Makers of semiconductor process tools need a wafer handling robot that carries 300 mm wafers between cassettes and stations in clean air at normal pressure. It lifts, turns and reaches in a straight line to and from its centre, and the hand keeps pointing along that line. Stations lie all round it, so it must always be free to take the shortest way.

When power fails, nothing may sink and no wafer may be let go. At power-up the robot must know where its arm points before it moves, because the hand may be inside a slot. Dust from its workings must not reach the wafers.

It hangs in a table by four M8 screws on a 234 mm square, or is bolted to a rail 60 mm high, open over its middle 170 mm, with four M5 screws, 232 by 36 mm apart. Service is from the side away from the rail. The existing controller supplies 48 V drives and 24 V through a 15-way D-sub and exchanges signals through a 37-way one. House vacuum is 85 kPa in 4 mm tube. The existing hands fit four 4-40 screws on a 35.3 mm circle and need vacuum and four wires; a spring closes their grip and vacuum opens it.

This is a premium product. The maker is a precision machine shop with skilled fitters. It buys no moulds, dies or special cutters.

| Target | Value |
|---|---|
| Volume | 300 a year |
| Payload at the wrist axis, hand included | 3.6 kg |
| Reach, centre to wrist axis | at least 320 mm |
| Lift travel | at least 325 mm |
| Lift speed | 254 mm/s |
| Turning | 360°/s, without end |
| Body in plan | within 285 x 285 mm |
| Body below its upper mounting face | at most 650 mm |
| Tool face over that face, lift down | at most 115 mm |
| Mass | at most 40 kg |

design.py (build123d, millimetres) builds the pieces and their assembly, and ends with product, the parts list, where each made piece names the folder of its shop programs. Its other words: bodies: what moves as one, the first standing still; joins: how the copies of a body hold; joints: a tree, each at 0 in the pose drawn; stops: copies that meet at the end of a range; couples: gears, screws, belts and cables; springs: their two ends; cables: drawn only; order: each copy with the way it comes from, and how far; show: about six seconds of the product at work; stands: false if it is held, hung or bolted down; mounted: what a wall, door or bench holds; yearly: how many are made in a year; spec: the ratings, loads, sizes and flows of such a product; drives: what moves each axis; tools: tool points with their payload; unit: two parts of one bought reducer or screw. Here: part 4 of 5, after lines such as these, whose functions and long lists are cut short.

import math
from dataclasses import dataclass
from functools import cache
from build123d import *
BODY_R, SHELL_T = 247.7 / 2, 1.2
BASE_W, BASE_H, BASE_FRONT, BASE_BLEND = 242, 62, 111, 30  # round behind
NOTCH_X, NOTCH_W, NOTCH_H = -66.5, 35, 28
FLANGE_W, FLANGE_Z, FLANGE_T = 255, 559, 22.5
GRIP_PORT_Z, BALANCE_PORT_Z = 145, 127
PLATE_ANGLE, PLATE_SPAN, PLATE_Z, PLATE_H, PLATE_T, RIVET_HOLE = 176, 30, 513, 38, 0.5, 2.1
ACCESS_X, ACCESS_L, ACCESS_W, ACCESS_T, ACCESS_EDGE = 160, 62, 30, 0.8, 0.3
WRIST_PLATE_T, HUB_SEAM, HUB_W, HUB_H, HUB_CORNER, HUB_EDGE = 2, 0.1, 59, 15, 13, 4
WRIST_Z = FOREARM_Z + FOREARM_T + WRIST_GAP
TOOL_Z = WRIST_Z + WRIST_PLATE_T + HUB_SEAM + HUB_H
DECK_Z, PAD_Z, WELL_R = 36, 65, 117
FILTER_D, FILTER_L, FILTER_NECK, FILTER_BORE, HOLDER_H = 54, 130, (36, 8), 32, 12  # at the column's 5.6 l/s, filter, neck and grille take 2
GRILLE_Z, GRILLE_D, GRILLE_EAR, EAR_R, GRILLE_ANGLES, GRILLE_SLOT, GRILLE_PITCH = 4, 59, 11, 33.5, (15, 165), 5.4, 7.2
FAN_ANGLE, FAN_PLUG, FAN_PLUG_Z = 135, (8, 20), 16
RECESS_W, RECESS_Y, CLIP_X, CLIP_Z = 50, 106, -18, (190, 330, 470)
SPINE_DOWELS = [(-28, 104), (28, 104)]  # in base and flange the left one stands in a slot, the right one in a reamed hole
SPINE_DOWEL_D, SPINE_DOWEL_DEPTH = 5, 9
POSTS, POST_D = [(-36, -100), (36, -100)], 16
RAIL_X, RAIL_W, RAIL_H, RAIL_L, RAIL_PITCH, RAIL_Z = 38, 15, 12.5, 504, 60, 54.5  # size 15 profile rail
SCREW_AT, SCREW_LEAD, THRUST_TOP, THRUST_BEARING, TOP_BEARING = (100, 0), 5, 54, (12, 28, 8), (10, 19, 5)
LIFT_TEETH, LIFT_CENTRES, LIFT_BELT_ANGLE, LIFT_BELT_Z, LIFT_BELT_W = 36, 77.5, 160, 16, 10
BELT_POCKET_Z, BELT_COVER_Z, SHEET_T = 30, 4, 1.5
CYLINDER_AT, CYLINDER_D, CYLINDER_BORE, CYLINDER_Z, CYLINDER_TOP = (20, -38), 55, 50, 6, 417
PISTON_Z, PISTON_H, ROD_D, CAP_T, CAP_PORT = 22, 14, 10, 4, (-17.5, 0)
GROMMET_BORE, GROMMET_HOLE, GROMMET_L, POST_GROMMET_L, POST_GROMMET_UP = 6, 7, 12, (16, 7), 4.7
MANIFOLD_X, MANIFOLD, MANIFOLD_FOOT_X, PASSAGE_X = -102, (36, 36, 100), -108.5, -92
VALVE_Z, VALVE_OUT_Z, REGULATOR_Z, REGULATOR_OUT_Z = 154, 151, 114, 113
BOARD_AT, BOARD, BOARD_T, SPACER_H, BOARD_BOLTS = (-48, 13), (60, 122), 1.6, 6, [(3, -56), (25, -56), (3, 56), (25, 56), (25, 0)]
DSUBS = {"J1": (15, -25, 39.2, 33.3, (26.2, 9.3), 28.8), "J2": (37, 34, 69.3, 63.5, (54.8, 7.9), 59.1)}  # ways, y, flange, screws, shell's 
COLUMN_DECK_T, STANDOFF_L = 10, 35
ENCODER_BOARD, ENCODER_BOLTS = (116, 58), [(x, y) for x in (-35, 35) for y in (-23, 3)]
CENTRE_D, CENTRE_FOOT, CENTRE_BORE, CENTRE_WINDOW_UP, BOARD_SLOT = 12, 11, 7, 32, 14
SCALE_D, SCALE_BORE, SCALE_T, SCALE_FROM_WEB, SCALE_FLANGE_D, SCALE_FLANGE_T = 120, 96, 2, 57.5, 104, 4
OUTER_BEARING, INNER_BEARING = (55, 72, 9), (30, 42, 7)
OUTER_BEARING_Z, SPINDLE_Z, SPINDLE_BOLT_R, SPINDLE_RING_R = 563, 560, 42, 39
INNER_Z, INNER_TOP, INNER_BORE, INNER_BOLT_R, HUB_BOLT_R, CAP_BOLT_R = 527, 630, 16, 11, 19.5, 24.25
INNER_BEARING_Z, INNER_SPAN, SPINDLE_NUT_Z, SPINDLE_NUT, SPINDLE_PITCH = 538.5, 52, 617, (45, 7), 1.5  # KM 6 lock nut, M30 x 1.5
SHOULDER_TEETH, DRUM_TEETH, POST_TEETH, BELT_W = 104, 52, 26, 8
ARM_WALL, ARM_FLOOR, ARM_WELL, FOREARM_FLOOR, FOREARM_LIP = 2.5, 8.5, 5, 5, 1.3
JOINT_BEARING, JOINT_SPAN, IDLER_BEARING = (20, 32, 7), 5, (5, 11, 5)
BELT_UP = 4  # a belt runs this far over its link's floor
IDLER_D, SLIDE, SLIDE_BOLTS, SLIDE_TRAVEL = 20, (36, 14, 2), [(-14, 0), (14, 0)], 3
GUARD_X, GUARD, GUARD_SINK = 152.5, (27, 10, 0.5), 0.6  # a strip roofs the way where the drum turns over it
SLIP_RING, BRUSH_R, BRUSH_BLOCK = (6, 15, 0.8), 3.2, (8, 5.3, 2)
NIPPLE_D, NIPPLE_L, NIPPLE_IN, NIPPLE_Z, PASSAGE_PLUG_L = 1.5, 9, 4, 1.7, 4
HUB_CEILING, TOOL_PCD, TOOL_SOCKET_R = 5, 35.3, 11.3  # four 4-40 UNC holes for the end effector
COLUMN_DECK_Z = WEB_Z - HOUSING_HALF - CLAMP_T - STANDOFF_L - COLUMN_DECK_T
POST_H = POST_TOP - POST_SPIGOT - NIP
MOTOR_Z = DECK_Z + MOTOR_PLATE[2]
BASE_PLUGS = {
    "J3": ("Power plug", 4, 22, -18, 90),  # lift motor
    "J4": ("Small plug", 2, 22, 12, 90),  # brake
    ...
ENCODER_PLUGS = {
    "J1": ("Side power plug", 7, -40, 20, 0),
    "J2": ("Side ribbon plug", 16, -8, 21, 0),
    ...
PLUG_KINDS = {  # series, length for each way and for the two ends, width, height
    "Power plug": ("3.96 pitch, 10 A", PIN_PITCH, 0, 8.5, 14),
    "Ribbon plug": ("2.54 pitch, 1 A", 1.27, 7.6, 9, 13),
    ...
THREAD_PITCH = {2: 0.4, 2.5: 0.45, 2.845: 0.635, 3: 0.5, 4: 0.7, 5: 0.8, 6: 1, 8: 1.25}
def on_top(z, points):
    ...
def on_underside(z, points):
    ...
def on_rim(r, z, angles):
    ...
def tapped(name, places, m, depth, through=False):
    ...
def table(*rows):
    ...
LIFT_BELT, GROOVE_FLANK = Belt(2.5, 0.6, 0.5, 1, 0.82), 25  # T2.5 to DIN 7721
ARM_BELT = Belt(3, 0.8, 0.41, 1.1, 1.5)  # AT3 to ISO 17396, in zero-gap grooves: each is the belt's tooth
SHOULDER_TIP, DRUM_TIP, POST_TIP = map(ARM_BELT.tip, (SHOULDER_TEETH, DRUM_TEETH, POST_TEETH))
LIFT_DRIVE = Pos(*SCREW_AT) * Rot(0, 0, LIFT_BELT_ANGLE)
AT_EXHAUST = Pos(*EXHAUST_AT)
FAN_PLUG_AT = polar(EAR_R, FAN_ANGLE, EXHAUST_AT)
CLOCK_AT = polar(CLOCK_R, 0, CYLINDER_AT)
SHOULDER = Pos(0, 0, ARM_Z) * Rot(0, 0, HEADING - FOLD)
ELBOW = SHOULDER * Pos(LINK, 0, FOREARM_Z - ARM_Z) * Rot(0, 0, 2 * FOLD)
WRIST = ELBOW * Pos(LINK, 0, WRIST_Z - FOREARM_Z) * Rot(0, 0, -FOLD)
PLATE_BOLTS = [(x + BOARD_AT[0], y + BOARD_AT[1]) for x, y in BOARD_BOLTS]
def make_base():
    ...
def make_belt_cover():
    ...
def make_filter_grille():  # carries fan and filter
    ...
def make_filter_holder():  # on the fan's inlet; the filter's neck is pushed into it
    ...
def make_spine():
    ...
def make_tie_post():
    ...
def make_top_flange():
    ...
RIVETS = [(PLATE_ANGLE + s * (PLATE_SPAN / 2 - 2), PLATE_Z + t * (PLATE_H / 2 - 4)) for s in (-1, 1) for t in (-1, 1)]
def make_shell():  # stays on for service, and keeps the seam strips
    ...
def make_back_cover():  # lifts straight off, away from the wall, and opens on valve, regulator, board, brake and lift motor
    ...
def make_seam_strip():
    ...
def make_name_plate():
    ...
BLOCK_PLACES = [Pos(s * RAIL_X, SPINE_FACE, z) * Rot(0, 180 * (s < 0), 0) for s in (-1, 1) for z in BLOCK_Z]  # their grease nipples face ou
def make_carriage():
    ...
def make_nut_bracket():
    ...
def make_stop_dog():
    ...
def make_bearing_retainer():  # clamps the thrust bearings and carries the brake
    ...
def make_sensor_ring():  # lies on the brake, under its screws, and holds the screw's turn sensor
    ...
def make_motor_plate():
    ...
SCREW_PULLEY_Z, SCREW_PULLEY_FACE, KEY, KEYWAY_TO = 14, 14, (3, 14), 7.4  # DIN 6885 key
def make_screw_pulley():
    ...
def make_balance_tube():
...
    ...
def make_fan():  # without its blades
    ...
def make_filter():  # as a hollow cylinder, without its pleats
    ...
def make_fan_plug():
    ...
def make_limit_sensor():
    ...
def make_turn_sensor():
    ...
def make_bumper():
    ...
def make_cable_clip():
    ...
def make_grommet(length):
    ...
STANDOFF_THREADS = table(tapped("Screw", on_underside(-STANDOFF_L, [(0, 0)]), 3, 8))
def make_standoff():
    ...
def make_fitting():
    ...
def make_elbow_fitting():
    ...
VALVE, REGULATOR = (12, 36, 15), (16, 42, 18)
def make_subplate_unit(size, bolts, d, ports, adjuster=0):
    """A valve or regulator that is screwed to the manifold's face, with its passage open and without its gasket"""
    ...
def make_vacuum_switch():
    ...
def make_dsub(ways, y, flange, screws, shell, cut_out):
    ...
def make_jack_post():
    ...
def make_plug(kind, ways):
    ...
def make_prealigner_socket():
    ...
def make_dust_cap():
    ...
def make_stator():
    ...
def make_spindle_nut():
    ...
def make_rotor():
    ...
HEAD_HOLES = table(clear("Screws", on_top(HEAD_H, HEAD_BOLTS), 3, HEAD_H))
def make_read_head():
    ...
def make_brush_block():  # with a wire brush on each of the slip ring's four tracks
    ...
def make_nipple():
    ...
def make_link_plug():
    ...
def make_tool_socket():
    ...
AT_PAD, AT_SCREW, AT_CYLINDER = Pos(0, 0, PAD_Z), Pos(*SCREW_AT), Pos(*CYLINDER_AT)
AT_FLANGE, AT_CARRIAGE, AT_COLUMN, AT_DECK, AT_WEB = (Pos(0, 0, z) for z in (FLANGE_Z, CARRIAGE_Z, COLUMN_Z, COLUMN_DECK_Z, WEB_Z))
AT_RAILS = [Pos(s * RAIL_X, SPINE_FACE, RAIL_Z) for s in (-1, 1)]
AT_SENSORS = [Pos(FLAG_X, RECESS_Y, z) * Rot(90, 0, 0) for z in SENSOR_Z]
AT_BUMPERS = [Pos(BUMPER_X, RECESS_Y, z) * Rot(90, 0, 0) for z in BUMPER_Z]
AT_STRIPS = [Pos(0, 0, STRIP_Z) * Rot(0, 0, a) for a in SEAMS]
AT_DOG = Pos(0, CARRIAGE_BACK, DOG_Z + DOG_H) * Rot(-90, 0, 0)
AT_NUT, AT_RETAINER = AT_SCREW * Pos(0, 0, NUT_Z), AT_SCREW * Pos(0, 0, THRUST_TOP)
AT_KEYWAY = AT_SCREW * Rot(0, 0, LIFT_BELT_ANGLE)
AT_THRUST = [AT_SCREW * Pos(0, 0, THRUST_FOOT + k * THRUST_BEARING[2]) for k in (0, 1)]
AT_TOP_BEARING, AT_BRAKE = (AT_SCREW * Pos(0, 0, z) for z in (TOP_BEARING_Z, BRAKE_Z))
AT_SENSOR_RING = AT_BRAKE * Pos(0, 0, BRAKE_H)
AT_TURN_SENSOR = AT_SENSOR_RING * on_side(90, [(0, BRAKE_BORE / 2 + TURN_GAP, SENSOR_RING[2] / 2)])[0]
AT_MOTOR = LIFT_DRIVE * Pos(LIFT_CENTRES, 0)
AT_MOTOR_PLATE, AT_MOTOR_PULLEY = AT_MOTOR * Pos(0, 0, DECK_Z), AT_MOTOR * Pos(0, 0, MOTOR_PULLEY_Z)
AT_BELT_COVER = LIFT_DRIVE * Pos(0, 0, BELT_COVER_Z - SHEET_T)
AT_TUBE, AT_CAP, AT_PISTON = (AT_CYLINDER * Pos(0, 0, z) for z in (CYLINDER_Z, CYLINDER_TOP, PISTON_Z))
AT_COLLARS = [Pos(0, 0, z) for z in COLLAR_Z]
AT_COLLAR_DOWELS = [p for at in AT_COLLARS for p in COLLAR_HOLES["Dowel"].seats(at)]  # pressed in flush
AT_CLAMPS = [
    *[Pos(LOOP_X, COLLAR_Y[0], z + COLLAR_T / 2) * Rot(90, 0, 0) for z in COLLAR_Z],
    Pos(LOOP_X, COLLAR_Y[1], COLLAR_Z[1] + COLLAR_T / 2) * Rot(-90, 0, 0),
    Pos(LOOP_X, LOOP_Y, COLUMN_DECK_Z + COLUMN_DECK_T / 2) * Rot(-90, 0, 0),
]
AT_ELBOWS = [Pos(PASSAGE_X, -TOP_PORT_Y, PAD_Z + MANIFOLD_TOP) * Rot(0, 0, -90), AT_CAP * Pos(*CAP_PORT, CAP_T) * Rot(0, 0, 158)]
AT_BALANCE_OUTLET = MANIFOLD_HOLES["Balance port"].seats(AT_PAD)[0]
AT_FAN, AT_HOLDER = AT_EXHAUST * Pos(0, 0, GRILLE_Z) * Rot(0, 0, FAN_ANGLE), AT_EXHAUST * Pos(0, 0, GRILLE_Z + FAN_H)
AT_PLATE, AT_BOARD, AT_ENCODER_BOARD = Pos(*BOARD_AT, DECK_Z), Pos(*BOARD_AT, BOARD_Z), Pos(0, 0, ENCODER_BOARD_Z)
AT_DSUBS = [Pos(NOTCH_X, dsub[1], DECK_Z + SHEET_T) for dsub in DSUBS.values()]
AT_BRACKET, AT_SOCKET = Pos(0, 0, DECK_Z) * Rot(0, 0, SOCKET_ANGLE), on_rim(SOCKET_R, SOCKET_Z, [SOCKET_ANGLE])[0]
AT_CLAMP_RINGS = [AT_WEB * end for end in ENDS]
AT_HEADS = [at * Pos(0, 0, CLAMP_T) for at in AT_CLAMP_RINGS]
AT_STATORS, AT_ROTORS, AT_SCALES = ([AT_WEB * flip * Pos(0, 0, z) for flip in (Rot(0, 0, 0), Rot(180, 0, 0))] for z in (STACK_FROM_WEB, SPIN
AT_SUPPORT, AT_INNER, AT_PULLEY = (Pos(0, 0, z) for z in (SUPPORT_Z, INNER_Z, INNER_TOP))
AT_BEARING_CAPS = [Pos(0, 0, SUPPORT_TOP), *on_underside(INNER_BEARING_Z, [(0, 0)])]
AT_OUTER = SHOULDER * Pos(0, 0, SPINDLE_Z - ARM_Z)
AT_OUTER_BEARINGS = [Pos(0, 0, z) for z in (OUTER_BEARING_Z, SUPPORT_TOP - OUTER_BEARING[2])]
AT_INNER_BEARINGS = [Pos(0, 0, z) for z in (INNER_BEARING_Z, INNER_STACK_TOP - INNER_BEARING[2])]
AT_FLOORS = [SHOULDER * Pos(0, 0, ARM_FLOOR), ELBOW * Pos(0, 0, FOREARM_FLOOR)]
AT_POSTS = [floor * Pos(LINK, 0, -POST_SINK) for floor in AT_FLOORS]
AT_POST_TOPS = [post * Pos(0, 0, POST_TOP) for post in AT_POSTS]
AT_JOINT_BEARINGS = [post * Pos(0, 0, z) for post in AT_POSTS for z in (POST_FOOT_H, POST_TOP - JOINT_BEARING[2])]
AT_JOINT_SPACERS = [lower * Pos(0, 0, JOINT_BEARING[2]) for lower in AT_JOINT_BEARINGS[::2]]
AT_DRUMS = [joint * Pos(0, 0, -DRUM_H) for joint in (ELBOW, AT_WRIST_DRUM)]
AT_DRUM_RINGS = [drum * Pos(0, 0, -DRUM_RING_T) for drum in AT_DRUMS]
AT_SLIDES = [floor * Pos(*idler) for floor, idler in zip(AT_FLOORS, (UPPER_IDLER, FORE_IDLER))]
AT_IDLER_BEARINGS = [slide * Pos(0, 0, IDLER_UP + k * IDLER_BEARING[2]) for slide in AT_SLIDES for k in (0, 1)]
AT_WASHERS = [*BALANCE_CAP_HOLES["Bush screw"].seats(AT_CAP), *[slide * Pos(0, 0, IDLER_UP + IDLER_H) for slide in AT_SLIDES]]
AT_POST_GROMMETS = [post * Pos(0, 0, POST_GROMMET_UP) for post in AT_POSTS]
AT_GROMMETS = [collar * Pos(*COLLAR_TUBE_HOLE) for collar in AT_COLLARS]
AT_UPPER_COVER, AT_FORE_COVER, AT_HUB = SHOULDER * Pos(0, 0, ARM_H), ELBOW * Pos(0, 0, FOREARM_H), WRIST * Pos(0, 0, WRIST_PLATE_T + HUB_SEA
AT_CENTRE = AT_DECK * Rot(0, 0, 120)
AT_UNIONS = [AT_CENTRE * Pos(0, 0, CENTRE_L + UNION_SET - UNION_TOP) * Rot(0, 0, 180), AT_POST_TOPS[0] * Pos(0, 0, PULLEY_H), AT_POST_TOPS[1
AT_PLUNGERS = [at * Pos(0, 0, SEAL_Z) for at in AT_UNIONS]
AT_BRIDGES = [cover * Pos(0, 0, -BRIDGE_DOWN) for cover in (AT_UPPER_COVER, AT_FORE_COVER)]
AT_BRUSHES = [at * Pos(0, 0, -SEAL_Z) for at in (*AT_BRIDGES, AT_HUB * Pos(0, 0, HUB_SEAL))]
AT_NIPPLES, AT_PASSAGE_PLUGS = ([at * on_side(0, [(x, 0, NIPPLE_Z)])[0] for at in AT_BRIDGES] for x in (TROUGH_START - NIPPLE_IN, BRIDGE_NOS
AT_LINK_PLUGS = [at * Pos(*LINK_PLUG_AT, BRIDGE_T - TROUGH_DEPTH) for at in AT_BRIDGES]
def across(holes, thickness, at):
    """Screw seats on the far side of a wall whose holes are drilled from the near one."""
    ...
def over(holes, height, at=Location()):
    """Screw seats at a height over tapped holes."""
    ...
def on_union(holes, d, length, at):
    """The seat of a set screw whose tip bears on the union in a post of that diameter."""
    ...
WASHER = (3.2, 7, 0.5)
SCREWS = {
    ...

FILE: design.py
    "Column screw": ("ISO10642", 4, 12, [p for row in ("Carriage screws", "Housing screws") for p in COLUMN_HOLES[row].seats(AT_COLUMN)]),
    "Deck screw": ("ISO4762", 3, 16, across(COLUMN_DECK_HOLES["Standoff screws"], COLUMN_DECK_T, AT_DECK)),
    "Encoder board screw": ("ISO4762", 3, 14, over(COLUMN_DECK_HOLES["Board screws"], SPACER_H + BOARD_T, AT_DECK)),
    "Support screw": ("ISO4762", 4, 14, HOUSING_HOLES["Support screws"].seats(AT_WEB)),
    "Bearing cap screw": ("ISO10642", 3, 10, [p for at in AT_BEARING_CAPS for p in BEARING_CAP_HOLES["Screws"].seats(at)]),
    "Stator key": ("ISO4026", 4, 8, over(HOUSING_HOLES["Stator keys"], -0.4, AT_WEB)),
    "Stator clamp screw": ("ISO4762", 3, 10, [p for at in AT_CLAMP_RINGS for p in STATOR_CLAMP_HOLES["Screws"].seats(at)]),
    "Read head screw": ("ISO4762", 3, 25, [p for at in AT_HEADS for p in HEAD_HOLES["Screws"].seats(at)]),
    "Spindle ring screw": ("ISO10642", 3, 10, SPINDLE_RING_HOLES["Screws"].seats(AT_OUTER)),
    "Rotor hub screw": ("ISO4762", 4, 14, across(ROTOR_HUB_HOLES["Screws"], HUB_WEB, AT_INNER)),
    "Upper arm screw": ("ISO4762", 4, 12, UPPER_ARM_HOLES["Spindle screws"].seats(SHOULDER)),
    "Shoulder pulley screw": ("ISO4762", 3, 12, SHOULDER_PULLEY_HOLES["Screws"].seats(AT_PULLEY)),
    "Elbow post screw": ("ISO10642", 3, 12, UPPER_ARM_HOLES["Post screws"].seats(SHOULDER)),
    "Wrist post screw": ("ISO10642", 3, 8, FOREARM_HOLES["Post screws"].seats(ELBOW)),
    "Setting plug": ("ISO4026", 3, 4, [p * Pos(0, 0, 0.3 - ARM_FLOOR) * Rot(180, 0, 0) for p in UPPER_ARM_HOLES["Setting plug"].seats(SHOULDER)]),
    "Drum ring screw": ("ISO10642", 2.5, 8, [p for at in AT_DRUM_RINGS for p in DRUM_RING_HOLES["Screws"].seats(at)]),
    "Post pulley screw": ("ISO4762", 2.5, 16, POST_PULLEY_HOLES["Screws"].seats(AT_POST_TOPS[0])),
    "Post cap screw": ("ISO4762", 2.5, 10, POST_CAP_HOLES["Screws"].seats(AT_POST_TOPS[1])),
    "Slide screw": ("ISO7380", 3, 6, [at * p for at in AT_SLIDES for p in on_top(SLIDE[2], SLIDE_BOLTS)]),
    "Idler screw": ("ISO7380", 3, 6, [at * Pos(0, 0, WASHER[2]) for at in AT_WASHERS[1:]]),
    "Forearm screw": ("ISO4762", 3, 10, FOREARM_HOLES["Drum screws"].seats(ELBOW)),
    "Upper cover screw": ("ISO10642", 2.5, 8, UPPER_COVER_HOLES["Screws"].seats(AT_UPPER_COVER)),
    "Elbow cover screw": ("ISO10642", 2.5, 8, ELBOW_COVER_HOLES["Screws"].seats(AT_UPPER_COVER)),
    "Fore cover screw": ("ISO10642", 2.5, 8, FORE_COVER_HOLES["Screws"].seats(AT_FORE_COVER)),
    "Wrist cover screw": ("ISO10642", 2.5, 8, WRIST_COVER_HOLES["Screws"].seats(AT_FORE_COVER)),
    "Bridge screw": ("ISO10642", 2.5, 8, [p for at in AT_BRIDGES for p in BRIDGE_HOLES["Screws"].seats(at)]),
    "Centre set screw": ("ISO4026", 2, 3, on_union(CENTRE_TUBE_HOLES, CENTRE_D, 3, AT_CENTRE)),
    "Post set screw": ("ISO4026", 2, 6, on_union(POST_PULLEY_HOLES, POST_TIP, 6, AT_POST_TOPS[0]) + on_union(POST_CAP_HOLES, POST_HUB, 6, AT_POST_TOPS[1])),
    "Hub screw": ("ISO4762", 3, 16, over(JOINT_DRUM_HOLES["Link screws"], TOOL_Z - WRIST_Z - HUB_SUNK, AT_DRUMS[1])),
}
PLUGS = {}  # by kind and ways: the places on both boards
for board, plugs in ((AT_BOARD, BASE_PLUGS), (AT_ENCODER_BOARD, ENCODER_PLUGS)):
    for kind, ways, x, y, direction in plugs.values():
        PLUGS.setdefault((kind, ways), []).append(board * Pos(x, y, BOARD_T) * Rot(0, 0, direction))


def put(piece, places):
    return [place * piece for place in places]


def screws(name):
    *size, seats = SCREWS[name]
    return put(make_screw(*size), seats)


def plugs(kind, ways):
    return put(make_plug(kind, ways), PLUGS[kind, ways])


if __name__ == "__main__":
    assembly = Compound(children=[
        Pos(0, 0, 0) * make_base(),  # Base-1
        AT_PAD * make_spine(),  # Spine-1
        *put(make_tie_post(), on_top(PAD_Z, POSTS)),  # Tie post
        AT_FLANGE * make_top_flange(),  # Top flange-1
        Pos(0, 0, BASE_H) * make_shell(),  # Shell-1
        Pos(0, 0, BASE_H) * make_back_cover(),  # Back cover-1
        *put(make_seam_strip(), AT_STRIPS),  # Seam strip
        Pos(0, 0, PLATE_Z - PLATE_H / 2) * make_name_plate(),  # Name plate-1
        *put(make_rivet(), [on_rim(BODY_R + PLATE_T, z, [a])[0] for a, z in RIVETS]),  # Rivet
        *put(make_dowel(SPINE_DOWEL_D, 16), on_top(PAD_Z - 8.5, SPINE_DOWELS) + on_top(FLANGE_Z - 7.5, SPINE_DOWELS)),  # Spine dowel
        *put(make_rail(), AT_RAILS),  # Rail
        *put(make_guide_block(), BLOCK_PLACES),  # Guide block
        *put(make_limit_sensor(), AT_SENSORS),  # Limit sensor
        *put(make_bumper(), AT_BUMPERS),  # Bumper
        *put(make_cable_clip(), [Pos(CLIP_X, RECESS_Y, z) * Rot(90, 0, 0) for z in CLIP_Z]),  # Cable clip
        AT_CARRIAGE * make_carriage(),  # Carriage-1
        AT_DOG * make_stop_dog(),  # Stop dog-1
        AT_NUT * make_nut_bracket(),  # Nut bracket-1
        AT_NUT * make_ball_nut(),  # Ball nut-1
        AT_KEYWAY * make_ball_screw(),  # Ball screw-1
        *put(make_inner_ring(*THRUST_BEARING), AT_THRUST),  # Thrust bearing inner
        *put(make_outer_ring(*THRUST_BEARING), AT_THRUST),  # Thrust bearing outer
        AT_TOP_BEARING * make_top_bearing(inner=True),  # Top bearing inner-1
        AT_TOP_BEARING * make_top_bearing(inner=False),  # Top bearing outer-1
        AT_RETAINER * make_bearing_retainer(),  # Bearing retainer-1
        AT_BRAKE * make_brake(),  # Brake-1
        AT_SENSOR_RING * make_sensor_ring(),  # Sensor ring-1
        AT_TURN_SENSOR * make_turn_sensor(),  # Turn sensor-1
        AT_KEYWAY * Pos(0, 0, BRAKE_Z) * make_brake_hub(),  # Brake hub-1
        *put(make_key(), [AT_KEYWAY * place for place in KEY_PLACES]),  # Key
        AT_KEYWAY * Pos(0, 0, SCREW_PULLEY_Z) * make_screw_pulley(),  # Screw pulley-1
        AT_KEYWAY * Pos(0, 0, SCREW_PULLEY_Z - LOCK_NUT[2]) * make_hexagon(*LOCK_NUT),  # Lock nut-1
        AT_MOTOR_PLATE * make_motor_plate(),  # Motor plate-1
        AT_MOTOR * Pos(0, 0, MOTOR_Z) * make_lift_motor(),  # Lift motor-1
        AT_MOTOR * Pos(0, 0, MOTOR_Z) * make_lift_motor_shaft(),  # Lift motor shaft-1
        AT_MOTOR_PULLEY * make_motor_pulley(),  # Motor pulley-1
        LIFT_DRIVE * Pos(0, 0, LIFT_BELT_Z) * make_belt(LIFT_BELT, LIFT_WHEELS, LIFT_BELT_W),  # Lift belt-1
        AT_BELT_COVER * make_belt_cover(),  # Belt cover-1
        AT_FAN * make_fan(),  # Fan-1
        Pos(*FAN_PLUG_AT, FAN_PLUG_Z) * make_fan_plug(),  # Fan plug-1
        AT_HOLDER * make_filter_holder(),  # Filter holder-1
        AT_HOLDER * Pos(0, 0, HOLDER_H) * make_filter(),  # Filter-1
        AT_EXHAUST * Pos(0, 0, GRILLE_Z - SHEET_T) * make_filter_grille(),  # Filter grille-1
        Pos(*CLOCK_AT, CYLINDER_Z - 3.5) * make_dowel(3, 8),  # Cylinder dowel-1
        AT_TUBE * make_balance_tube(),  # Balance tube-1
        AT_CAP * make_balance_cap(),  # Balance cap-1
        AT_CAP * Pos(0, 0, BUSH_Z) * make_rod_bush(),  # Rod bush-1
        AT_CAP * Pos(0, 0, BUSH_Z - ROD_SEAL_H / 2) * make_o_ring(ROD_D, 2),  # Rod seal-1
        *put(make_o_ring(SEAL_ROOT, 3), [AT_CAP * Pos(0, 0, CAP_SEAL_Z), AT_PISTON * Pos(0, 0, PISTON_SEAL_Z)]),  # Cylinder seal
        AT_PISTON * make_piston(),  # Piston-1
        AT_PISTON * Pos(0, 0, PISTON_H + STUD_L / 2) * make_stud(),  # Piston stud-1
        AT_PISTON * Pos(0, 0, PISTON_H) * make_piston_rod(),  # Piston rod-1
        AT_DECK * Pos(*CYLINDER_AT, COLUMN_DECK_T) * make_ring(5.3, 10, 1),  # Rod washer-1
        *put(make_cable_collar(), AT_COLLARS),  # Cable collar
        *put(make_dowel(3, 6), [p * Pos(0, 0, -6) for p in AT_COLLAR_DOWELS]),  # Collar dowel
        *put(make_cable_clamp(), AT_CLAMPS),  # Cable clamp
        *put(make_grommet(GROMMET_L), AT_GROMMETS),  # Grommet
        AT_POST_GROMMETS[0] * make_grommet(POST_GROMMET_L[0]),  # Elbow grommet-1
        AT_POST_GROMMETS[1] * make_grommet(POST_GROMMET_L[1]),  # Wrist grommet-1
        *put(make_ring(*WASHER), AT_WASHERS),  # Washer
        AT_PAD * make_manifold(),  # Manifold-1
        AT_VALVE * make_subplate_unit(VALVE, VALVE_BOLTS, 2.2, (GRIP_PORT_Z - VALVE_Z, VALVE_OUT_Z - VALVE_Z)),  # Valve-1
        AT_REGULATOR * make_subplate_unit(REGULATOR, REGULATOR_BOLTS, 3.2, (BALANCE_PORT_Z - REGULATOR_Z, REGULATOR_OUT_Z - REGULATOR_Z), 8),  # Regulator-1
        Pos(PASSAGE_X, TOP_PORT_Y, PAD_Z + MANIFOLD_TOP) * make_vacuum_switch(),  # Vacuum switch-1
        *put(make_fitting(), MANIFOLD_HOLES["Inlets"].seats(AT_PAD)),  # Vacuum inlet
        AT_BALANCE_OUTLET * make_fitting(),  # Balance outlet-1
        *put(make_elbow_fitting(), AT_ELBOWS),  # Elbow fitting
        AT_PLATE * make_connector_plate(),  # Connector plate-1
        AT_DSUBS[0] * make_dsub(*DSUBS["J1"]),  # Power connector-1
        AT_DSUBS[1] * make_dsub(*DSUBS["J2"]),  # Signal connector-1
        *put(make_jack_post(), on_underside(DECK_Z, [(NOTCH_X, y + s * span / 2) for _, y, _, span, *_ in DSUBS.values() for s in (-1, 1)])),  # Jack post
        *put(make_ring(3.2, 6, SPACER_H), on_top(DECK_Z + SHEET_T, PLATE_BOLTS) + on_top(COLUMN_DECK_Z + COLUMN_DECK_T, ENCODER_BOLTS)),  # Board spacer
        AT_BOARD * make_base_board(),  # Base board-1
        AT_BRACKET * make_socket_bracket(),  # Socket bracket-1
        AT_SOCKET * make_prealigner_socket(),  # Prealigner socket-1
        AT_SOCKET * Pos(0, 0, -SHEET_T - 6) * make_hexagon(18, 12, 6),  # Socket nut-1
        AT_SOCKET * make_dust_cap(),  # Dust cap-1
        AT_COLUMN * make_column(),  # Column-1
        AT_DECK * make_column_deck(),  # Column deck-1
        *put(make_standoff(), on_top(COLUMN_DECK_Z + COLUMN_DECK_T + STANDOFF_L, DECK_BOLTS)),  # Standoff
        AT_CENTRE * make_centre_tube(),  # Centre tube-1
        Pos(0, 0, INNER_TOP - GUIDE_L - 1) * make_centre_guide(),  # Centre guide-1
        AT_ENCODER_BOARD * make_encoder_board(),  # Encoder board-1
        AT_WEB * make_motor_housing(),  # Motor housing-1
        AT_SUPPORT * make_bearing_support(),  # Bearing support-1
        *put(make_bearing_cap(), AT_BEARING_CAPS),  # Bearing cap
        *put(make_stator(), AT_STATORS),  # Stator
        *put(make_rotor(), AT_ROTORS),  # Rotor
        *put(make_stator_clamp(), AT_CLAMP_RINGS),  # Stator clamp
        *put(make_ring(SCALE_BORE, SCALE_D, SCALE_T), AT_SCALES),  # Ring scale
        *put(make_read_head(), AT_HEADS),  # Read head
        *put(make_inner_ring(*OUTER_BEARING), AT_OUTER_BEARINGS),  # Outer spindle bearing inner
        *put(make_outer_ring(*OUTER_BEARING), AT_OUTER_BEARINGS),  # Outer spindle bearing outer
        *put(make_inner_ring(*INNER_BEARING), AT_INNER_BEARINGS),  # Inner spindle bearing inner
        *put(make_outer_ring(*INNER_BEARING), AT_INNER_BEARINGS),  # Inner spindle bearing outer
        Pos(0, 0, OUTER_BEARING_Z + OUTER_BEARING[2]) * make_shoulder_inner_spacer(),  # Shoulder inner spacer-1
        Pos(0, 0, OUTER_BEARING_Z + OUTER_BEARING[2]) * make_shoulder_outer_spacer(),  # Shoulder outer spacer-1
        Pos(0, 0, INNER_BEARING_Z + INNER_BEARING[2]) * make_elbow_inner_spacer(),  # Elbow inner spacer-1
        Pos(0, 0, INNER_BEARING_Z + INNER_BEARING[2]) * make_elbow_outer_spacer(),  # Elbow outer spacer-1
        AT_OUTER * make_outer_spindle(),  # Outer spindle-1
        AT_OUTER * make_spindle_ring(),  # Spindle ring-1
        AT_INNER * make_inner_spindle(),  # Inner spindle-1
        Pos(0, 0, INNER_STACK_TOP) * make_spindle_sleeve(),  # Spindle sleeve-1
        Pos(0, 0, SPINDLE_NUT_Z) * make_spindle_nut(),  # Spindle nut-1
        AT_INNER * make_rotor_hub(),  # Rotor hub-1
        AT_PULLEY * make_shoulder_pulley(),  # Shoulder pulley-1
        SHOULDER * Pos(*ARM_DOWEL[0], -5.5) * make_dowel(4, 10),  # Spindle dowel-1
        Pos(*PULLEY_DOWEL, INNER_TOP - 4.5) * make_dowel(3, 10),  # Pulley dowel-1
        SHOULDER * make_upper_arm(),  # Upper arm-1
        AT_UPPER_COVER * make_upper_arm_cover(),  # Upper arm cover-1
        AT_UPPER_COVER * make_elbow_cover(),  # Elbow cover-1
        SHOULDER * Pos(ACCESS_X, 0) * make_access_plate(),  # Access plate-1
        *put(make_joint_post(), AT_POSTS),  # Joint post
        *put(make_inner_ring(*JOINT_BEARING), AT_JOINT_BEARINGS),  # Joint bearing inner
        *put(make_outer_ring(*JOINT_BEARING), AT_JOINT_BEARINGS),  # Joint bearing outer
        *put(make_joint_inner_spacer(), AT_JOINT_SPACERS),  # Joint inner spacer
        *put(make_joint_outer_spacer(), AT_JOINT_SPACERS),  # Joint outer spacer
        *put(make_joint_drum(), AT_DRUMS),  # Joint drum
        *put(make_drum_ring(), AT_DRUM_RINGS),  # Drum ring
        ELBOW * Pos(*DRUM_DOWEL[0], -3.5) * make_dowel(3, 6),  # Elbow dowel-1
        WRIST * Pos(*DRUM_DOWEL[0], WRIST_PLATE_H - 3.5) * make_dowel(3, 6),  # Wrist dowel-1

        *put(make_tensioner_slide(), AT_SLIDES),  # Tensioner slide
        *put(make_inner_ring(*IDLER_BEARING), AT_IDLER_BEARINGS),  # Idler bearing inner
        *put(make_outer_ring(*IDLER_BEARING), AT_IDLER_BEARINGS),  # Idler bearing outer
        *put(make_idler(), AT_IDLER_BEARINGS[::2]),  # Idler
        AT_FLOORS[0] * Pos(0, 0, BELT_UP) * make_belt(ARM_BELT, UPPER_WHEELS, BELT_W),  # Upper belt-1
        AT_POST_TOPS[0] * make_post_pulley(),  # Post pulley-1
        AT_POSTS[0] * Pos(*POST_DOWEL[0], POST_H - 3) * make_dowel(2, 6),  # Post dowel-1
        ELBOW * make_forearm(),  # Forearm-1
        AT_FORE_COVER * make_forearm_cover(),  # Forearm cover-1
        AT_FORE_COVER * make_wrist_cover(),  # Wrist cover-1
        AT_FLOORS[1] * Pos(0, 0, BELT_UP) * make_belt(ARM_BELT, FORE_WHEELS, BELT_W),  # Fore belt-1
        AT_POST_TOPS[1] * make_post_cap(),  # Post cap-1
        WRIST * make_wrist_plate(),  # Wrist plate-1
        AT_HUB * make_wrist_hub(),  # Wrist hub-1
        AT_HUB * Pos(TOOL_SOCKET_R, 0, HUB_H) * make_tool_socket(),  # Tool socket-1
        *put(make_union_body(), AT_UNIONS),  # Union body
        *put(make_seal_spring(), [at * Pos(0, 0, UNION_FLOOR) for at in AT_UNIONS]),  # Seal spring
        *put(make_seal_plunger(), AT_PLUNGERS),  # Seal plunger
        *put(make_o_ring(PLUNGER_ROOT, 1), [at * Pos(0, 0, sum(PLUNGER_GROOVE) / 2) for at in AT_PLUNGERS]),  # Plunger seal
        *put(make_union_bridge(), AT_BRIDGES),  # Union bridge
        *put(make_dowel(2, 8), [at * p for at in AT_BRIDGES for p in on_top(-BRIDGE_DOWEL_IN, BRIDGE_DOWELS)]),  # Bridge dowel
        *put(make_dowel(NIPPLE_D, PASSAGE_PLUG_L), AT_PASSAGE_PLUGS),  # Passage plug
        *put(make_nipple(), AT_NIPPLES),  # Nipple
        *put(make_link_plug(), AT_LINK_PLUGS),  # Link plug
        *put(make_cable_guard(), [floor * Pos(GUARD_X, 0, -GUARD_SINK) for floor in AT_FLOORS]),  # Cable guard
        *put(make_ring(*SLIP_RING), [at * Pos(0, 0, UNION_TOP) for at in AT_UNIONS]),  # Slip ring
        *put(make_brush_block(), AT_BRUSHES),  # Brush block
        *plugs("Power plug", 4),  # Power plug 4 way
        *plugs("Small plug", 2),  # Small plug 2 way
        *plugs("Signal plug", 2),  # Signal plug 2 way
        *plugs("Signal plug", 8),  # Signal plug 8 way
        *plugs("Power plug", 7),  # Power plug 7 way
        *plugs("Ribbon plug", 16),  # Ribbon plug 16 way
        *plugs("Signal plug", 3),  # Signal plug 3 way
        *plugs("Signal plug", 4),  # Signal plug 4 way
        *plugs("Side power plug", 7),  # Side power plug 7 way
        *plugs("Side ribbon plug", 16),  # Side ribbon plug 16 way
        *plugs("Side power plug", 4),  # Side power plug 4 way
        *plugs("Side plug", 6),  # Side plug 6 way
        *screws("Base screw"),  # Base screw
        *screws("Flange screw"),  # Flange screw
        *screws("Rail screw"),  # Rail screw
        *screws("Sensor screw"),  # Sensor screw
        *screws("Bumper screw"),  # Bumper screw
        *screws("Shell screw"),  # Shell screw
        *screws("Strip screw"),  # Strip screw
        *screws("Back cover screw"),  # Back cover screw
        *screws("Block screw"),  # Block screw
        *screws("Dog screw"),  # Dog screw
        *screws("Nut screw"),  # Nut screw
        *screws("Wing screw"),  # Wing screw
        *screws("Retainer screw"),  # Retainer screw
        *screws("Brake screw"),  # Brake screw
        *screws("Fan screw"),  # Fan screw
        *screws("Grille screw"),  # Grille screw
        *screws("Motor screw"),  # Motor screw
        *screws("Motor plate screw"),  # Motor plate screw
        *screws("Pulley set screw"),  # Pulley set screw
        *screws("Belt cover screw"),  # Belt cover screw
        *screws("Cylinder screw"),  # Cylinder screw
        *screws("Bush screw"),  # Bush screw
        *screws("Rod screw"),  # Rod screw
        *screws("Pinch screw"),  # Pinch screw
        *screws("Cable clamp screw"),  # Cable clamp screw
        *screws("Valve screw"),  # Valve screw
        *screws("Regulator screw"),  # Regulator screw
        *screws("Base board screw"),  # Base board screw
        *screws("Socket bracket screw"),  # Socket bracket screw
        *screws("Column screw"),  # Column screw
        *screws("Deck screw"),  # Deck screw
        *screws("Encoder board screw"),  # Encoder board screw
        *screws("Support screw"),  # Support screw
        *screws("Bearing cap screw"),  # Bearing cap screw
        *screws("Stator key"),  # Stator key
        *screws("Stator clamp screw"),  # Stator clamp screw
        *screws("Read head screw"),  # Read head screw
        *screws("Spindle ring screw"),  # Spindle ring screw
        *screws("Rotor hub screw"),  # Rotor hub screw
        *screws("Upper arm screw"),  # Upper arm screw
        *screws("Shoulder pulley screw"),  # Shoulder pulley screw
        *screws("Elbow post screw"),  # Elbow post screw
        *screws("Wrist post screw"),  # Wrist post screw
        *screws("Setting plug"),  # Setting plug
        *screws("Drum ring screw"),  # Drum ring screw
        *screws("Post pulley screw"),  # Post pulley screw
        *screws("Post cap screw"),  # Post cap screw
        *screws("Slide screw"),  # Slide screw
        *screws("Idler screw"),  # Idler screw
        *screws("Forearm screw"),  # Forearm screw
        *screws("Upper cover screw"),  # Upper cover screw
        *screws("Elbow cover screw"),  # Elbow cover screw
        *screws("Fore cover screw"),  # Fore cover screw
        *screws("Wrist cover screw"),  # Wrist cover screw
        *screws("Bridge screw"),  # Bridge screw
        *screws("Centre set screw"),  # Centre set screw
        *screws("Post set screw"),  # Post set screw
        *screws("Hub screw"),  # Hub screw
    ])


# ================================================================ The product
def copies(name, *numbers):
    """The names of a piece's copies: those numbered, or all of a screw's."""
    return [f"{name}-{n}" for n in numbers or range(1, len(SCREWS[name][3]) + 1)]


def first(*names):
    return [f"{name}-1" for name in names]


def rings(bearing, *numbers):
    return [f"{bearing} {ring}-{n}" for n in numbers for ring in ("inner", "outer")]


def plug_copies(board):
    return [f"{kind} {ways} way-{n}" for (kind, ways), places in PLUGS.items() for n, p in enumerate(places, 1) if abs(p.position.Z - board.position.Z - BOARD_T) < 0.01]


def at(place, x=0, y=0, z=0):
    return [round(v, 3) for v in (place * Pos(x, y, z)).position]


def way(place, x=0, y=0, z=1):
    return [round(a - b, 4) for a, b in zip((place * Pos(x, y, z)).position, place.position)]


def tapped_holes(holes):
    return [{"male": False, "d": row.thread, "pitch": THREAD_PITCH[row.thread], "from": at(p), "to": at(p, z=-row.thread_depth)} for row in holes.values() for p in row.places]


def stud(d, pitch, start, end):
    return [{"male": True, "d": d, "pitch": pitch, "from": [0, 0, start], "to": [0, 0, end]}]


ALUMINIUM, STAINLESS, FREE_STAINLESS, ACETAL = "aluminium 6061-T6", "stainless steel 304", "stainless steel 303", "acetal (POM)"
BLACK = "#231e24 anodised aluminium"
MADE = {
    (ALUMINIUM, BLACK): ["Base", "Top flange", "Column", "Upper arm", "Upper arm cover", "Elbow cover", "Forearm", "Forearm cover", "Wrist cover", "Wrist plate"],
    (ALUMINIUM, "aluminium"): ["Spine", "Tie post", "Carriage", "Stop dog", "Nut bracket", "Bearing retainer", "Sensor ring", "Screw pulley", "Motor plate", "Balance tube", "Balance cap", "Cable collar", "Manifold",
                               "Column deck", "Motor housing", "Stator clamp", "Rotor hub", "Shoulder pulley", "Post pulley", "Post cap", "Tensioner slide", "Idler", "Wrist hub", "Filter holder", "Union bridge"],
    ("aluminium 5052-H32", "#3a383c anodised aluminium"): ["Access plate"],
    ("aluminium 5052-H32", "aluminium"): ["Seam strip"],
    (STAINLESS, "brushed stainless steel"): ["Shell", "Back cover", "Name plate", "Belt cover", "Filter grille", "Connector plate", "Socket bracket", "Piston rod", "Centre tube",
                                             "Shoulder inner spacer", "Shoulder outer spacer", "Elbow inner spacer", "Elbow outer spacer", "Spindle sleeve", "Joint inner spacer", "Joint outer spacer", "Seal spring", "Cable guard"],
    (FREE_STAINLESS, "stainless steel"): ["Bearing support", "Bearing cap", "Outer spindle", "Spindle ring", "Inner spindle", "Joint post", "Joint drum", "Drum ring", "Union body"],
    (ACETAL, "white plastic"): ["Piston", "Rod bush", "Cable clamp", "Centre guide", "Seal plunger"],
    ("FR4", "green plastic"): ["Base board", "Encoder board"],
}
GUIDE = f"linear guide size 15, rail {RAIL_L} long with two preloaded blocks, greased from the side"
BALL_SCREW = "ball screw 16 x 5, preloaded flange nut, ends machined"
SERVO = "servo motor 40 mm, 48 V 100 W, 0.32 N m, with wire-saving optical encoder"
BRAKE = "spring-applied holding brake 40 x 20, keyed bore 14, 0.4 N m, 24 V 6 W"
RING_MOTOR = "frameless brushless ring motor 130 x 20, 48 V, 4.5 N m at 2 A, 10 N m peak"
ENCODER = "absolute optical ring encoder 120 x 96, glass scale and read head, BiSS C, 5 V 150 mA"
SLIP_RING_SET = "separate pancake slip ring, 4 gold tracks, 15 x 6 disc and brush block, 0.5 A"


def bought(name, grams, material="steel", finish="steel", **more):
    return {"bought": name, "grams": grams, "material": material, "finish": finish, **more}


BOUGHT = {
    "Rivet": {"bought": "RIVET 2x1.7"},
    "Spine dowel": {"bought": "ISO2338 5x16"},
    "Spindle dowel": {"bought": "ISO2338 4x10"},
    "Pulley dowel": {"bought": "ISO2338 3x10"},
    "Elbow dowel": {"bought": "ISO2338 3x6"},
    "Wrist dowel": {"bought": "ISO2338 3x6"},
    "Post dowel": {"bought": "ISO2338 2x6"},
    "Cylinder dowel": {"bought": "ISO2338 3x8"},
    "Collar dowel": {"bought": "ISO2338 3x6"},
    "Bridge dowel": {"bought": "ISO2338 2x8"},
    "Passage plug": {"bought": f"ISO2338 {NIPPLE_D}x{PASSAGE_PLUG_L}"},
    "Washer": {"bought": "ISO7089 M3"},
    "Socket nut": {"bought": "ISO4035 M12x1"},
    "Piston stud": {"bought": f"ROD M5x{STUD_L}"},
    "Rod washer": {"bought": "ISO7089 M5"},
    "Rod seal": {"bought": "ORING 10x2"},
    "Plunger seal": {"bought": f"ORING {PLUNGER_ROOT}x1"},
    "Cylinder seal": {"bought": "ORING 45x3"},
    **{f"{name} {ring}": {"bought": f"BEARING {number}"} for name, number in (("Top bearing", 6800), ("Idler bearing", 685)) for ring in ("inner", "outer")},
    **{f"{name} {ring}": bought(f"angular contact ball bearing {number}, one of a matched pair", grams * share) for name, number, grams in
       (("Thrust bearing", "7001, 12 x 28 x 8", 22), ("Outer spindle bearing", "71811, 55 x 72 x 9", 82), ("Inner spindle bearing", "71806, 30 x 42 x 7", 26), ("Joint bearing", "71804 AC (25 deg), 20 x 32 x 7", 18))
       for ring, share in (("inner", 0.4), ("outer", 0.6))},
    "Lock nut": bought("bearing lock nut M12 x 1 with locking screw, 19 across flats", 10, threads=[{"male": False, "d": LOCK_NUT[1], "pitch": 1, "from": [0, 0, 0], "to": [0, 0, LOCK_NUT[2]]}]),
    "Spindle nut": bought("bearing lock nut KM 6, M30 x 1.5, with locking screw", 43, threads=[{"male": False, "d": INNER_BEARING[0], "pitch": SPINDLE_PITCH, "from": [0, 0, 0], "to": [0, 0, SPINDLE_NUT[1]]}]),
    "Rail": bought(GUIDE, 605),
    "Guide block": bought(GUIDE, 150, threads=tapped_holes(BLOCK_THREADS)),
    "Ball screw": bought(BALL_SCREW, 760, threads=stud(12, 1, SCREW_END_Z, SCREW_PULLEY_Z + 2)),
    "Ball nut": bought(BALL_SCREW, 170),
    "Key": bought("parallel key DIN 6885 A 3 x 3 x 14", 1),
    "Lift motor": bought(SERVO, 470, finish="black paint"),
    "Lift motor shaft": bought(SERVO, 33),
    "Brake": bought(BRAKE, 125, finish="zinc steel"),
    "Brake hub": bought(BRAKE, 22),
    "Fan": bought("fan 40 x 28, 24 V 11 W, 7 l/s against 400 Pa", 53, "PBT", "black plastic"),
    "Fan plug": bought("keyed in-line plug and socket, 2 way, 8 mm, 2 A", 1.5, "PA6", "black plastic"),
    "Filter": bought(f"pleated HEPA filter cartridge {FILTER_D} x {FILTER_L}, 0.13 m2, push-in neck {FILTER_NECK[0]}, 7 l/s at 285 Pa", 60, "PP", "white plastic"),
    "Motor pulley": bought("timing pulley T2.5, 36 teeth, flanged, bore 8", 24, "aluminium", "aluminium", threads=tapped_holes(MOTOR_PULLEY_THREADS)),
    "Lift belt": bought("timing belt T2.5-245, 10 wide, steel cord", 4, "TPU", "black rubber"),
    "Upper belt": bought("timing belt AT3-600, 8 wide, steel cord", 11, "TPU", "black rubber"),
    "Fore belt": bought("timing belt AT3-480, 8 wide, steel cord", 9, "TPU", "black rubber"),
    "Limit sensor": bought("slotted optical sensor, 5 mm gap, 24 V 15 mA", 4, "PBT", "black plastic"),
    "Turn sensor": bought("inductive sensor 3 x 22, smooth barrel, range 1 mm, 24 V 10 mA", 1, STAINLESS, "stainless steel"),
    "Bumper": bought("urethane bumper block 12 x 14 x 12, 60 Shore D, counterbored", 2, "TPU", "#d9a441 plastic"),
    "Cable clip": bought("self-adhesive cable clip for 2.5 mm", 0.4, "PA6", "white plastic"),
    **{name: bought(f"nylon sleeve grommet 6 x {length}, for a 7 mm hole", 0.2, "PA6", "white plastic") for name, length in zip(("Grommet", "Elbow grommet", "Wrist grommet"), (GROMMET_L, *POST_GROMMET_L))},
    "Standoff": bought(f"hexagon standoff M3 x {STANDOFF_L}, male and female", 7, threads=stud(3, 0.5, 0, 8) + tapped_holes(STANDOFF_THREADS)),
    # The gripper is closed by its own spring and opened by vacuum, so it keeps the wafer when the valve drops out and vents it
    "Valve": bought("3/2 solenoid vacuum valve for a subplate, normally closed, 24 V 1 W", 18, "PBT", "grey plastic"),
    "Regulator": bought("vacuum regulator for a subplate", 35, "aluminium", "aluminium"),
    "Vacuum switch": bought("vacuum switch M5, 24 V 20 mA", 8, "PBT", "black plastic", threads=stud(5, 0.8, 0, -4)),
    **{name: bought("push-in fitting M5 for 4 mm tube", 3, "brass", "nickel", threads=stud(5, 0.8, 0, -4)) for name in ("Vacuum inlet", "Balance outlet")},
    "Elbow fitting": bought("push-in swivel elbow M5 for 4 mm tube", 4, "brass", "nickel", threads=stud(5, 0.8, 0, -4)),
    **{name: bought(f"D-sub connector {ways} way, turned contacts 7.5 A, straight pins", ways / 2, finish="nickel", threads=tapped_holes(table(tapped("Posts", on_underside(0, [(0, -span / 2), (0, span / 2)]), 3, SPACER_H, True))))
       for name, (ways, _, _, span, *_) in zip(("Power connector", "Signal connector"), DSUBS.values())},
    "Jack post": bought("D-sub jack post M3", 1, "brass", "nickel", threads=stud(3, 0.5, 0, -6)),
    "Board spacer": bought("spacer 6 x 3.2 x 6", 0.3, "aluminium", "aluminium"),
    "Prealigner socket": bought("panel socket M12, 4 way", 12, "brass", "black plastic", threads=stud(12, 1, 0, -12)),
    "Dust cap": bought("dust cap for an M12 socket", 1, "LDPE", "#c0202a plastic"),
    "Stator": bought(RING_MOTOR, 1250, finish="copper"),
    "Rotor": bought(RING_MOTOR, 380, finish="blackened steel"),
    "Ring scale": bought(ENCODER, 20, "glass", "clear"),
    "Read head": bought(ENCODER, 18, "aluminium", "black plastic"),
    "Slip ring": bought(SLIP_RING_SET, 0.3, "FR4", "brass"),
    "Brush block": bought(SLIP_RING_SET, 0.3, "PBT", "black plastic"),
    "Nipple": bought(f"barbed stainless nipple {NIPPLE_D} x {NIPPLE_L} for 2 x 1.2 tube", 0.1, STAINLESS, "stainless steel"),
    "Link plug": bought("keyed in-line nano plug and socket, 4 way, 0.64 pitch, 1 A", 0.2, "PBT", "black plastic"),
    "Tool socket": bought("micro socket 4 way, 5 mm", 0.2, "PBT", "black plastic"),
    **{f"{kind} {ways} way": bought(f"keyed header and plug, {ways} way, {PLUG_KINDS[kind][0]}", ways / 4, "PA6", "white plastic") for kind, ways in PLUGS},
    **{name: {"bought": f"{kind} M{m}x{length}"} for name, (kind, m, length, _) in SCREWS.items()},
}


def union(n):
    """The parts of the shoulder's (1), elbow's (2) or wrist's (3) union that are fast in the joint's post."""
    return [f"{name}-{n}" for name in ("Union body", "Seal spring", "Slip ring")] + [f"Post set screw-{n - 1}" if n > 1 else "Centre set screw-1"]


def bridge(n):
    """What takes vacuum and tool wires along the upper arm (1) or the forearm (2)."""
    return [f"{name}-{n}" for name in ("Union bridge", "Passage plug", "Nipple", "Brush block", "Link plug", "Cable guard")] + [c for name in ("Bridge dowel", "Bridge screw") for c in copies(name, 2 * n - 1, 2 * n)]


SEALS = [  # each plunger's name, the body that it slides in, the face that it presses on, and its number
    ("shoulder seal", "column", "Union bridge-1", 1), ("elbow seal", "upper arm", "Union bridge-2", 2), ("wrist seal", "forearm", "Wrist hub-1", 3),
]
BODIES = {
    "frame": ["Base-1"],
    "lift motor": first("Lift motor shaft", "Motor pulley", "Pulley set screw"),
    "ball screw": first("Ball screw", "Brake hub", "Screw pulley", "Lock nut", "Top bearing inner") + copies("Key", 1, 2) + copies("Thrust bearing inner", 1, 2),
    "column": [
        *first("Carriage", "Stop dog", "Nut bracket", "Ball nut", "Piston", "Piston rod", "Piston stud", "Rod washer", "Rod screw", "Column", "Column deck", "Centre tube", "Centre guide", "Encoder board",
               "Motor housing", "Bearing support", "Shoulder inner spacer", "Elbow outer spacer"), *union(1),
        "Cylinder seal-2", "Cable clamp-4", *copies("Cable clamp screw", 7, 8), *copies("Guide block", 1, 2, 3, 4), *copies("Standoff", 1, 2, 3), *copies("Board spacer", 6, 7, 8, 9), *plug_copies(AT_ENCODER_BOARD),
        *[c for name in ("Stator", "Stator key", "Stator clamp", "Read head", "Bearing cap", "Outer spindle bearing inner", "Inner spindle bearing outer") for c in copies(name, 1, 2)],
        *[c for name in ("Block screw", "Dog screw", "Nut screw", "Wing screw", "Column screw", "Deck screw", "Encoder board screw", "Support screw", "Bearing cap screw", "Stator clamp screw", "Read head screw") for c in copies(name)],
    ],
    "inner spindle": [
        *first("Inner spindle", "Spindle sleeve", "Spindle nut", "Rotor hub", "Shoulder pulley", "Pulley dowel", "Elbow inner spacer"), "Rotor-2", "Ring scale-2",
        *copies("Inner spindle bearing inner", 1, 2), *copies("Rotor hub screw"), *copies("Shoulder pulley screw"),
    ],
    "upper arm": [
        *first("Upper arm", "Upper arm cover", "Elbow cover", "Access plate", "Outer spindle", "Spindle ring", "Spindle dowel", "Shoulder outer spacer", "Rotor", "Ring scale", "Joint post", "Joint inner spacer", "Post pulley",
               "Post dowel", "Tensioner slide", "Upper belt", "Setting plug", "Idler screw", "Elbow grommet"), *union(2), *bridge(1), "Washer-2",
        *[c for name in ("Outer spindle bearing outer", "Joint bearing inner", "Idler bearing inner", "Slide screw") for c in copies(name, 1, 2)],
        *[c for name in ("Spindle ring screw", "Upper arm screw", "Elbow post screw", "Post pulley screw", "Upper cover screw", "Elbow cover screw") for c in copies(name)],
    ],
    "upper idler": ["Idler-1", *copies("Idler bearing outer", 1, 2)],
    "forearm": [
        *first("Forearm", "Forearm cover", "Wrist cover", "Joint drum", "Joint outer spacer", "Drum ring", "Elbow dowel", "Post cap", "Fore belt", "Wrist grommet"), *union(3), *bridge(2), "Washer-3",
        *[f"{name}-2" for name in ("Joint post", "Joint inner spacer", "Tensioner slide", "Idler screw")],
        *copies("Joint bearing outer", 1, 2), *copies("Drum ring screw", 1, 2, 3, 4), *[c for name in ("Joint bearing inner", "Idler bearing inner", "Slide screw") for c in copies(name, 3, 4)],
        *[c for name in ("Forearm screw", "Wrist post screw", "Post cap screw", "Fore cover screw", "Wrist cover screw") for c in copies(name)],
    ],
    "fore idler": ["Idler-2", *copies("Idler bearing outer", 3, 4)],
    "hand": [
        *first("Wrist hub", "Wrist plate", "Tool socket", "Wrist dowel"), "Joint drum-2", "Joint outer spacer-2", "Drum ring-2", "Brush block-3",
        *copies("Joint bearing outer", 3, 4), *copies("Drum ring screw", 5, 6, 7, 8), *copies("Hub screw"),
    ],
    **{name: [f"Seal plunger-{n}", f"Plunger seal-{n}"] for name, _, _, n in SEALS},
}

JOINS = [
    *[[c, "Spine-1", "press"] for c in copies("Spine dowel", 1, 2, 3, 4)],
    ["Spindle dowel-1", "Outer spindle-1", "press"], ["Pulley dowel-1", "Inner spindle-1", "press"],
    ["Elbow dowel-1", "Joint drum-1", "press"], ["Wrist dowel-1", "Wrist plate-1", "press"], ["Post dowel-1", "Post pulley-1", "press"],
    ["Cylinder dowel-1", "Base-1", "press"], *[[f"Bridge dowel-{n}", "Upper arm-1" if n < 3 else "Forearm-1", "press"] for n in (1, 2, 3, 4)],
    *[[f"Collar dowel-{n}", f"Cable collar-{n}", "press"] for n in (1, 2)], ["Filter-1", "Filter holder-1", "press"], ["Rod bush-1", "Balance cap-1", "press"], ["Dust cap-1", "Prealigner socket-1", "press"],
    ["Top bearing inner-1", "Ball screw-1", "press"], ["Centre guide-1", "Centre tube-1", "press"],
    *[[f"Idler bearing outer-{n}", f"Idler-{(n + 1) // 2}", "glue"] for n in (1, 2, 3, 4)],
    ["Centre tube-1", "Column deck-1", "glue"], ["Balance tube-1", "Base-1", "glue"], ["Tool socket-1", "Wrist hub-1", "glue"], ["Fan plug-1", "Base-1", "glue"],
    ["Turn sensor-1", "Sensor ring-1", "glue"],  # silicone, so that it can be drawn out
    ["Access plate-1", "Upper arm-1", "glue"], *[[c, "Spine-1", "glue"] for c in copies("Cable clip", 1, 2, 3)],  # adhesive tape that peels off
    ["Elbow grommet-1", "Joint post-1", "glue"], ["Wrist grommet-1", "Joint post-2", "glue"], *[[f"Grommet-{n}", f"Cable collar-{n}", "glue"] for n in (1, 2)],
    *[[c, "Motor housing-1", "glue"] for c in copies("Stator", 1, 2)], ["Rotor-1", "Outer spindle-1", "glue"], ["Rotor-2", "Rotor hub-1", "glue"],
    ["Ring scale-1", "Outer spindle-1", "glue"], ["Ring scale-2", "Rotor hub-1", "glue"],  # silicone, on the face only
    *[[f"Slip ring-{n}", f"Union body-{n}", "glue"] for n in (1, 2, 3)], *[[f"{name}-{n}", f"Union bridge-{n}", "glue"] for name in ("Nipple", "Passage plug", "Link plug") for n in (1, 2)],
    *[[f"Brush block-{n}", pocket, "glue"] for n, pocket in enumerate(("Union bridge-1", "Union bridge-2", "Wrist hub-1"), 1)],
    ["Cable guard-1", "Upper arm-1", "glue"], ["Cable guard-2", "Forearm-1", "glue"],
    *[[c, "Balance tube-1", "clamp"] for c in copies("Cable collar", 1, 2)],
    # Each header and the plug that is latched in it are one piece here; only the header is soldered
    *[[c, "Base board-1", "solder"] for c in plug_copies(AT_BOARD) + first("Power connector", "Signal connector")],
    *[[c, "Encoder board-1", "solder"] for c in plug_copies(AT_ENCODER_BOARD)],
]


# ---------------------------------------------------------------- Order of assembly
ABOVE, BELOW, FRONT, BACK, RIGHT, LEFT = [0, 0, 1], [0, 0, -1], [0, -1, 0], [0, 1, 0], [1, 0, 0], [-1, 0, 0]


def step(names, side=None, travel=30, **more):
    return {"put": [names] if isinstance(names, str) else names, **({"from": side, "travel": travel} if side else {}), **more}


def drive(name, *numbers):
    """Steps that drive a row of screws, each along its own axis."""
    _, _, length, seats = SCREWS[name]
    by_way = {}
    for copy in copies(name, *numbers):
        by_way.setdefault(tuple(way(seats[int(copy.rpartition("-")[2]) - 1])), []).append(copy)
    return [step(names, list(side), length + {"Base screw": 53, "Motor plate screw": 160}.get(name, 8)) for side, names in by_way.items()]


def group(name, steps, side=None, travel=30, **more):
    return [{"group": name, "steps": steps}, step("@" + name, side, travel, **more)]


def joint_steps(n, *dowel):
    """The drum of the elbow (1) or wrist (2) with its bearings, onto its post."""
    return group(f"drum {n}", [
        step(f"Joint drum-{n}"), *dowel, step(rings("Joint bearing", 2 * n), BELOW), step([f"Joint inner spacer-{n}", f"Joint outer spacer-{n}"], BELOW), step(rings("Joint bearing", 2 * n - 1), BELOW),
        step(f"Drum ring-{n}", BELOW), *drive("Drum ring screw", *range(4 * n - 3, 4 * n + 1)),
    ], ABOVE, 30)


def tensioner_steps(n):
    return group(f"tensioner {n}", [
        step(f"Idler-{n}"), step(rings("Idler bearing", 2 * n - 1), BELOW), step(rings("Idler bearing", 2 * n), ABOVE), step(f"Tensioner slide-{n}", BELOW),
        step(f"Washer-{n + 1}", ABOVE), *drive("Idler screw", n),
    ], ABOVE, 30)


def union_steps(n):
    return group(f"union {n}", [
        step(f"Union body-{n}"), step(f"Slip ring-{n}", ABOVE), step(f"Seal spring-{n}", ABOVE),
        *group(f"plunger {n}", [step(f"Seal plunger-{n}"), step(f"Plunger seal-{n}", BELOW, 10)], ABOVE),
    ], ABOVE, 30) + (drive("Post set screw", n - 1) if n > 1 else drive("Centre set screw"))


def link_steps(n):
    """The dowels and the cable guard of the upper arm (1) or forearm (2)."""
    return [step(copies("Bridge dowel", 2 * n - 1, 2 * n), ABOVE), step(f"Cable guard-{n}", ABOVE)]


def bridge_steps(n):
    """A link's bridge goes on after its belt. Tube and lead are then joined to it and laid in its trough, with the link still open."""
    return group(f"bridge {n}", [
        step(f"Union bridge-{n}"), step(f"Passage plug-{n}", way(AT_NIPPLES[n - 1], z=-1), 10), step(f"Nipple-{n}", path=[way(AT_NIPPLES[n - 1], z=NIPPLE_IN + 1), [0, 0, 8]]),
        step(f"Brush block-{n}", BELOW, 10), step(f"Link plug-{n}", ABOVE, 10),
    ], ABOVE, 30) + drive("Bridge screw", 2 * n - 1, 2 * n)


def stator_steps(n, side):
    return [step(f"Stator-{n}", side, 60), *drive("Stator key", n), step(f"Stator clamp-{n}", side), *drive("Stator clamp screw", *range(6 * n - 5, 6 * n + 1))]


ORDER = [
    step("Base-1"),
    *group("base board", [
        step("Base board-1"), step(plug_copies(AT_BOARD), ABOVE), step(first("Power connector", "Signal connector"), BELOW),
        step("Connector plate-1", BELOW), step(copies("Jack post", 1, 2, 3, 4), BELOW),
    ], ABOVE, 50),
    *[step(f"Board spacer-{n}", BACK if y > 0 else FRONT if y < 0 else RIGHT, 12) for n, (x, y) in enumerate(BOARD_BOLTS, 1)], *drive("Base board screw"),
    step("Cylinder dowel-1", ABOVE, 70), step("Fan plug-1", BELOW, 40),
    *group("exhaust", [step("Filter holder-1"), step("Fan-1", BELOW), step("Filter grille-1", BELOW), *drive("Fan screw"), step("Filter-1", ABOVE)], BELOW, 180), *drive("Grille screw"),
    step("Socket bracket-1", ABOVE, 40), *drive("Socket bracket screw"),
    step("Prealigner socket-1", way(AT_SOCKET), 30), step("Socket nut-1", way(AT_SOCKET, z=-1), 15), step("Dust cap-1", way(AT_SOCKET), 15),
    *group("manifold", [
        step("Manifold-1"), step("Valve-1", BACK), *drive("Valve screw"), step("Regulator-1", BACK), *drive("Regulator screw"),
        step(first("Vacuum switch", "Elbow fitting"), ABOVE), step("Balance outlet-1", FRONT),
    ], ABOVE, 60),
    *group("spine", [
        step("Spine-1"), step(copies("Spine dowel", 1, 2), BELOW), step(copies("Spine dowel", 3, 4), ABOVE),
        step(copies("Limit sensor", 1, 2) + copies("Bumper", 1, 2) + copies("Cable clip", 1, 2, 3), FRONT), *drive("Sensor screw"), *drive("Bumper screw"),
        step(copies("Rail", 1, 2), FRONT), *drive("Rail screw"), step(copies("Guide block", 1, 3), BELOW, 80), step(copies("Guide block", 2, 4), ABOVE, 430),
    ], ABOVE, 30),
    step(copies("Tie post", 1, 2), ABOVE), *drive("Base screw"),
    *group("carriage", [step("Carriage-1"), step("Stop dog-1", BACK), *drive("Dog screw")], FRONT, 40), *drive("Block screw"),
    step(rings("Thrust bearing", 1), ABOVE), step(rings("Thrust bearing", 2), ABOVE), step("Bearing retainer-1", ABOVE), *drive("Retainer screw"),
    step(first("Brake", "Brake hub"), ABOVE), step("Sensor ring-1", ABOVE), *drive("Brake screw"),
    *group("ball screw", [
        step(first("Ball screw", "Ball nut")), step("Nut bracket-1", ABOVE, 470), *drive("Nut screw"), step("Key-2", way(AT_KEYWAY, 1, 0, 0), 10), step(rings("Top bearing", 1), ABOVE),
    ], ABOVE, 120), *drive("Wing screw"),
    step("Turn sensor-1", BACK),  # set by a feeler gauge against the screw's round side
    step("Key-1", path=[way(AT_KEYWAY, 6, 0, 0), [0, 0, -35]]), step("Screw pulley-1", BELOW, 45), step("Lock nut-1", BELOW),
    *group("lift motor", [
        step(first("Lift motor", "Lift motor shaft")), step("Motor plate-1", BELOW, 40), *drive("Motor screw"), step("Motor pulley-1", BELOW), *drive("Pulley set screw"),
    ], path=[[0, 0, 25], [-14, -14, 0], [0, 0, 500]]), *drive("Motor plate screw"),
    step("Lift belt-1", in_place="wound"), step("Belt cover-1", BELOW), *drive("Belt cover screw"),
    step("Column-1", ABOVE, 380), *drive("Column screw", *range(1, 7)),
    # Motors, deck and balance cylinder are joined and plugged on the bench. For service the housing's six screws are undone
    # and the motors are drawn up by 160, with the arm on: the deck stays in the column, three of the screws hold it there
    # through the holes under the column's rim, and the board stands clear
    *group("cartridge", [
        step("Motor housing-1"), step("Bearing support-1", ABOVE, 60), *drive("Support screw"),
        step(rings("Inner spindle bearing", 2), BELOW, 120), step(first("Elbow inner spacer", "Elbow outer spacer"), BELOW, 120), step(rings("Inner spindle bearing", 1), BELOW, 60),
        step("Bearing cap-2", BELOW, 60), *drive("Bearing cap screw", *range(7, 13)), *stator_steps(1, ABOVE), *stator_steps(2, BELOW),
        *group("outer spindle", [
            step("Outer spindle-1"), step("Rotor-1", BELOW), step("Spindle dowel-1", ABOVE), step(rings("Outer spindle bearing", 2), BELOW, 60),
            step("Shoulder outer spacer-1", BELOW, 50), step("Shoulder inner spacer-1", BELOW, 50), step(rings("Outer spindle bearing", 1), BELOW), step("Spindle ring-1", BELOW), *drive("Spindle ring screw"),
        ], ABOVE, 90),
        step("Bearing cap-1", ABOVE), *drive("Bearing cap screw", *range(1, 7)),
        *group("inner spindle", [  # both bearings guide it before its rotor reaches the stator
            step("Rotor hub-1"), step("Rotor-2", ABOVE, 40), step("Inner spindle-1", ABOVE), *drive("Rotor hub screw"), step("Pulley dowel-1", ABOVE),
        ], BELOW, 150),
        step("Spindle sleeve-1", ABOVE, 40), step("Spindle nut-1", ABOVE),
        # Each scale goes on its pilot once the spindle runs in its bearings, and is trued to 0.01 by a dial gauge while the silicone is soft
        step("Ring scale-1", ABOVE, 40), step("Ring scale-2", BELOW),
        *[step(f"Read head-{n}", way(place, 1, 0, 0)) for n, place in enumerate(AT_HEADS, 1)], *drive("Read head screw"), step(copies("Standoff", 1, 2, 3), BELOW),
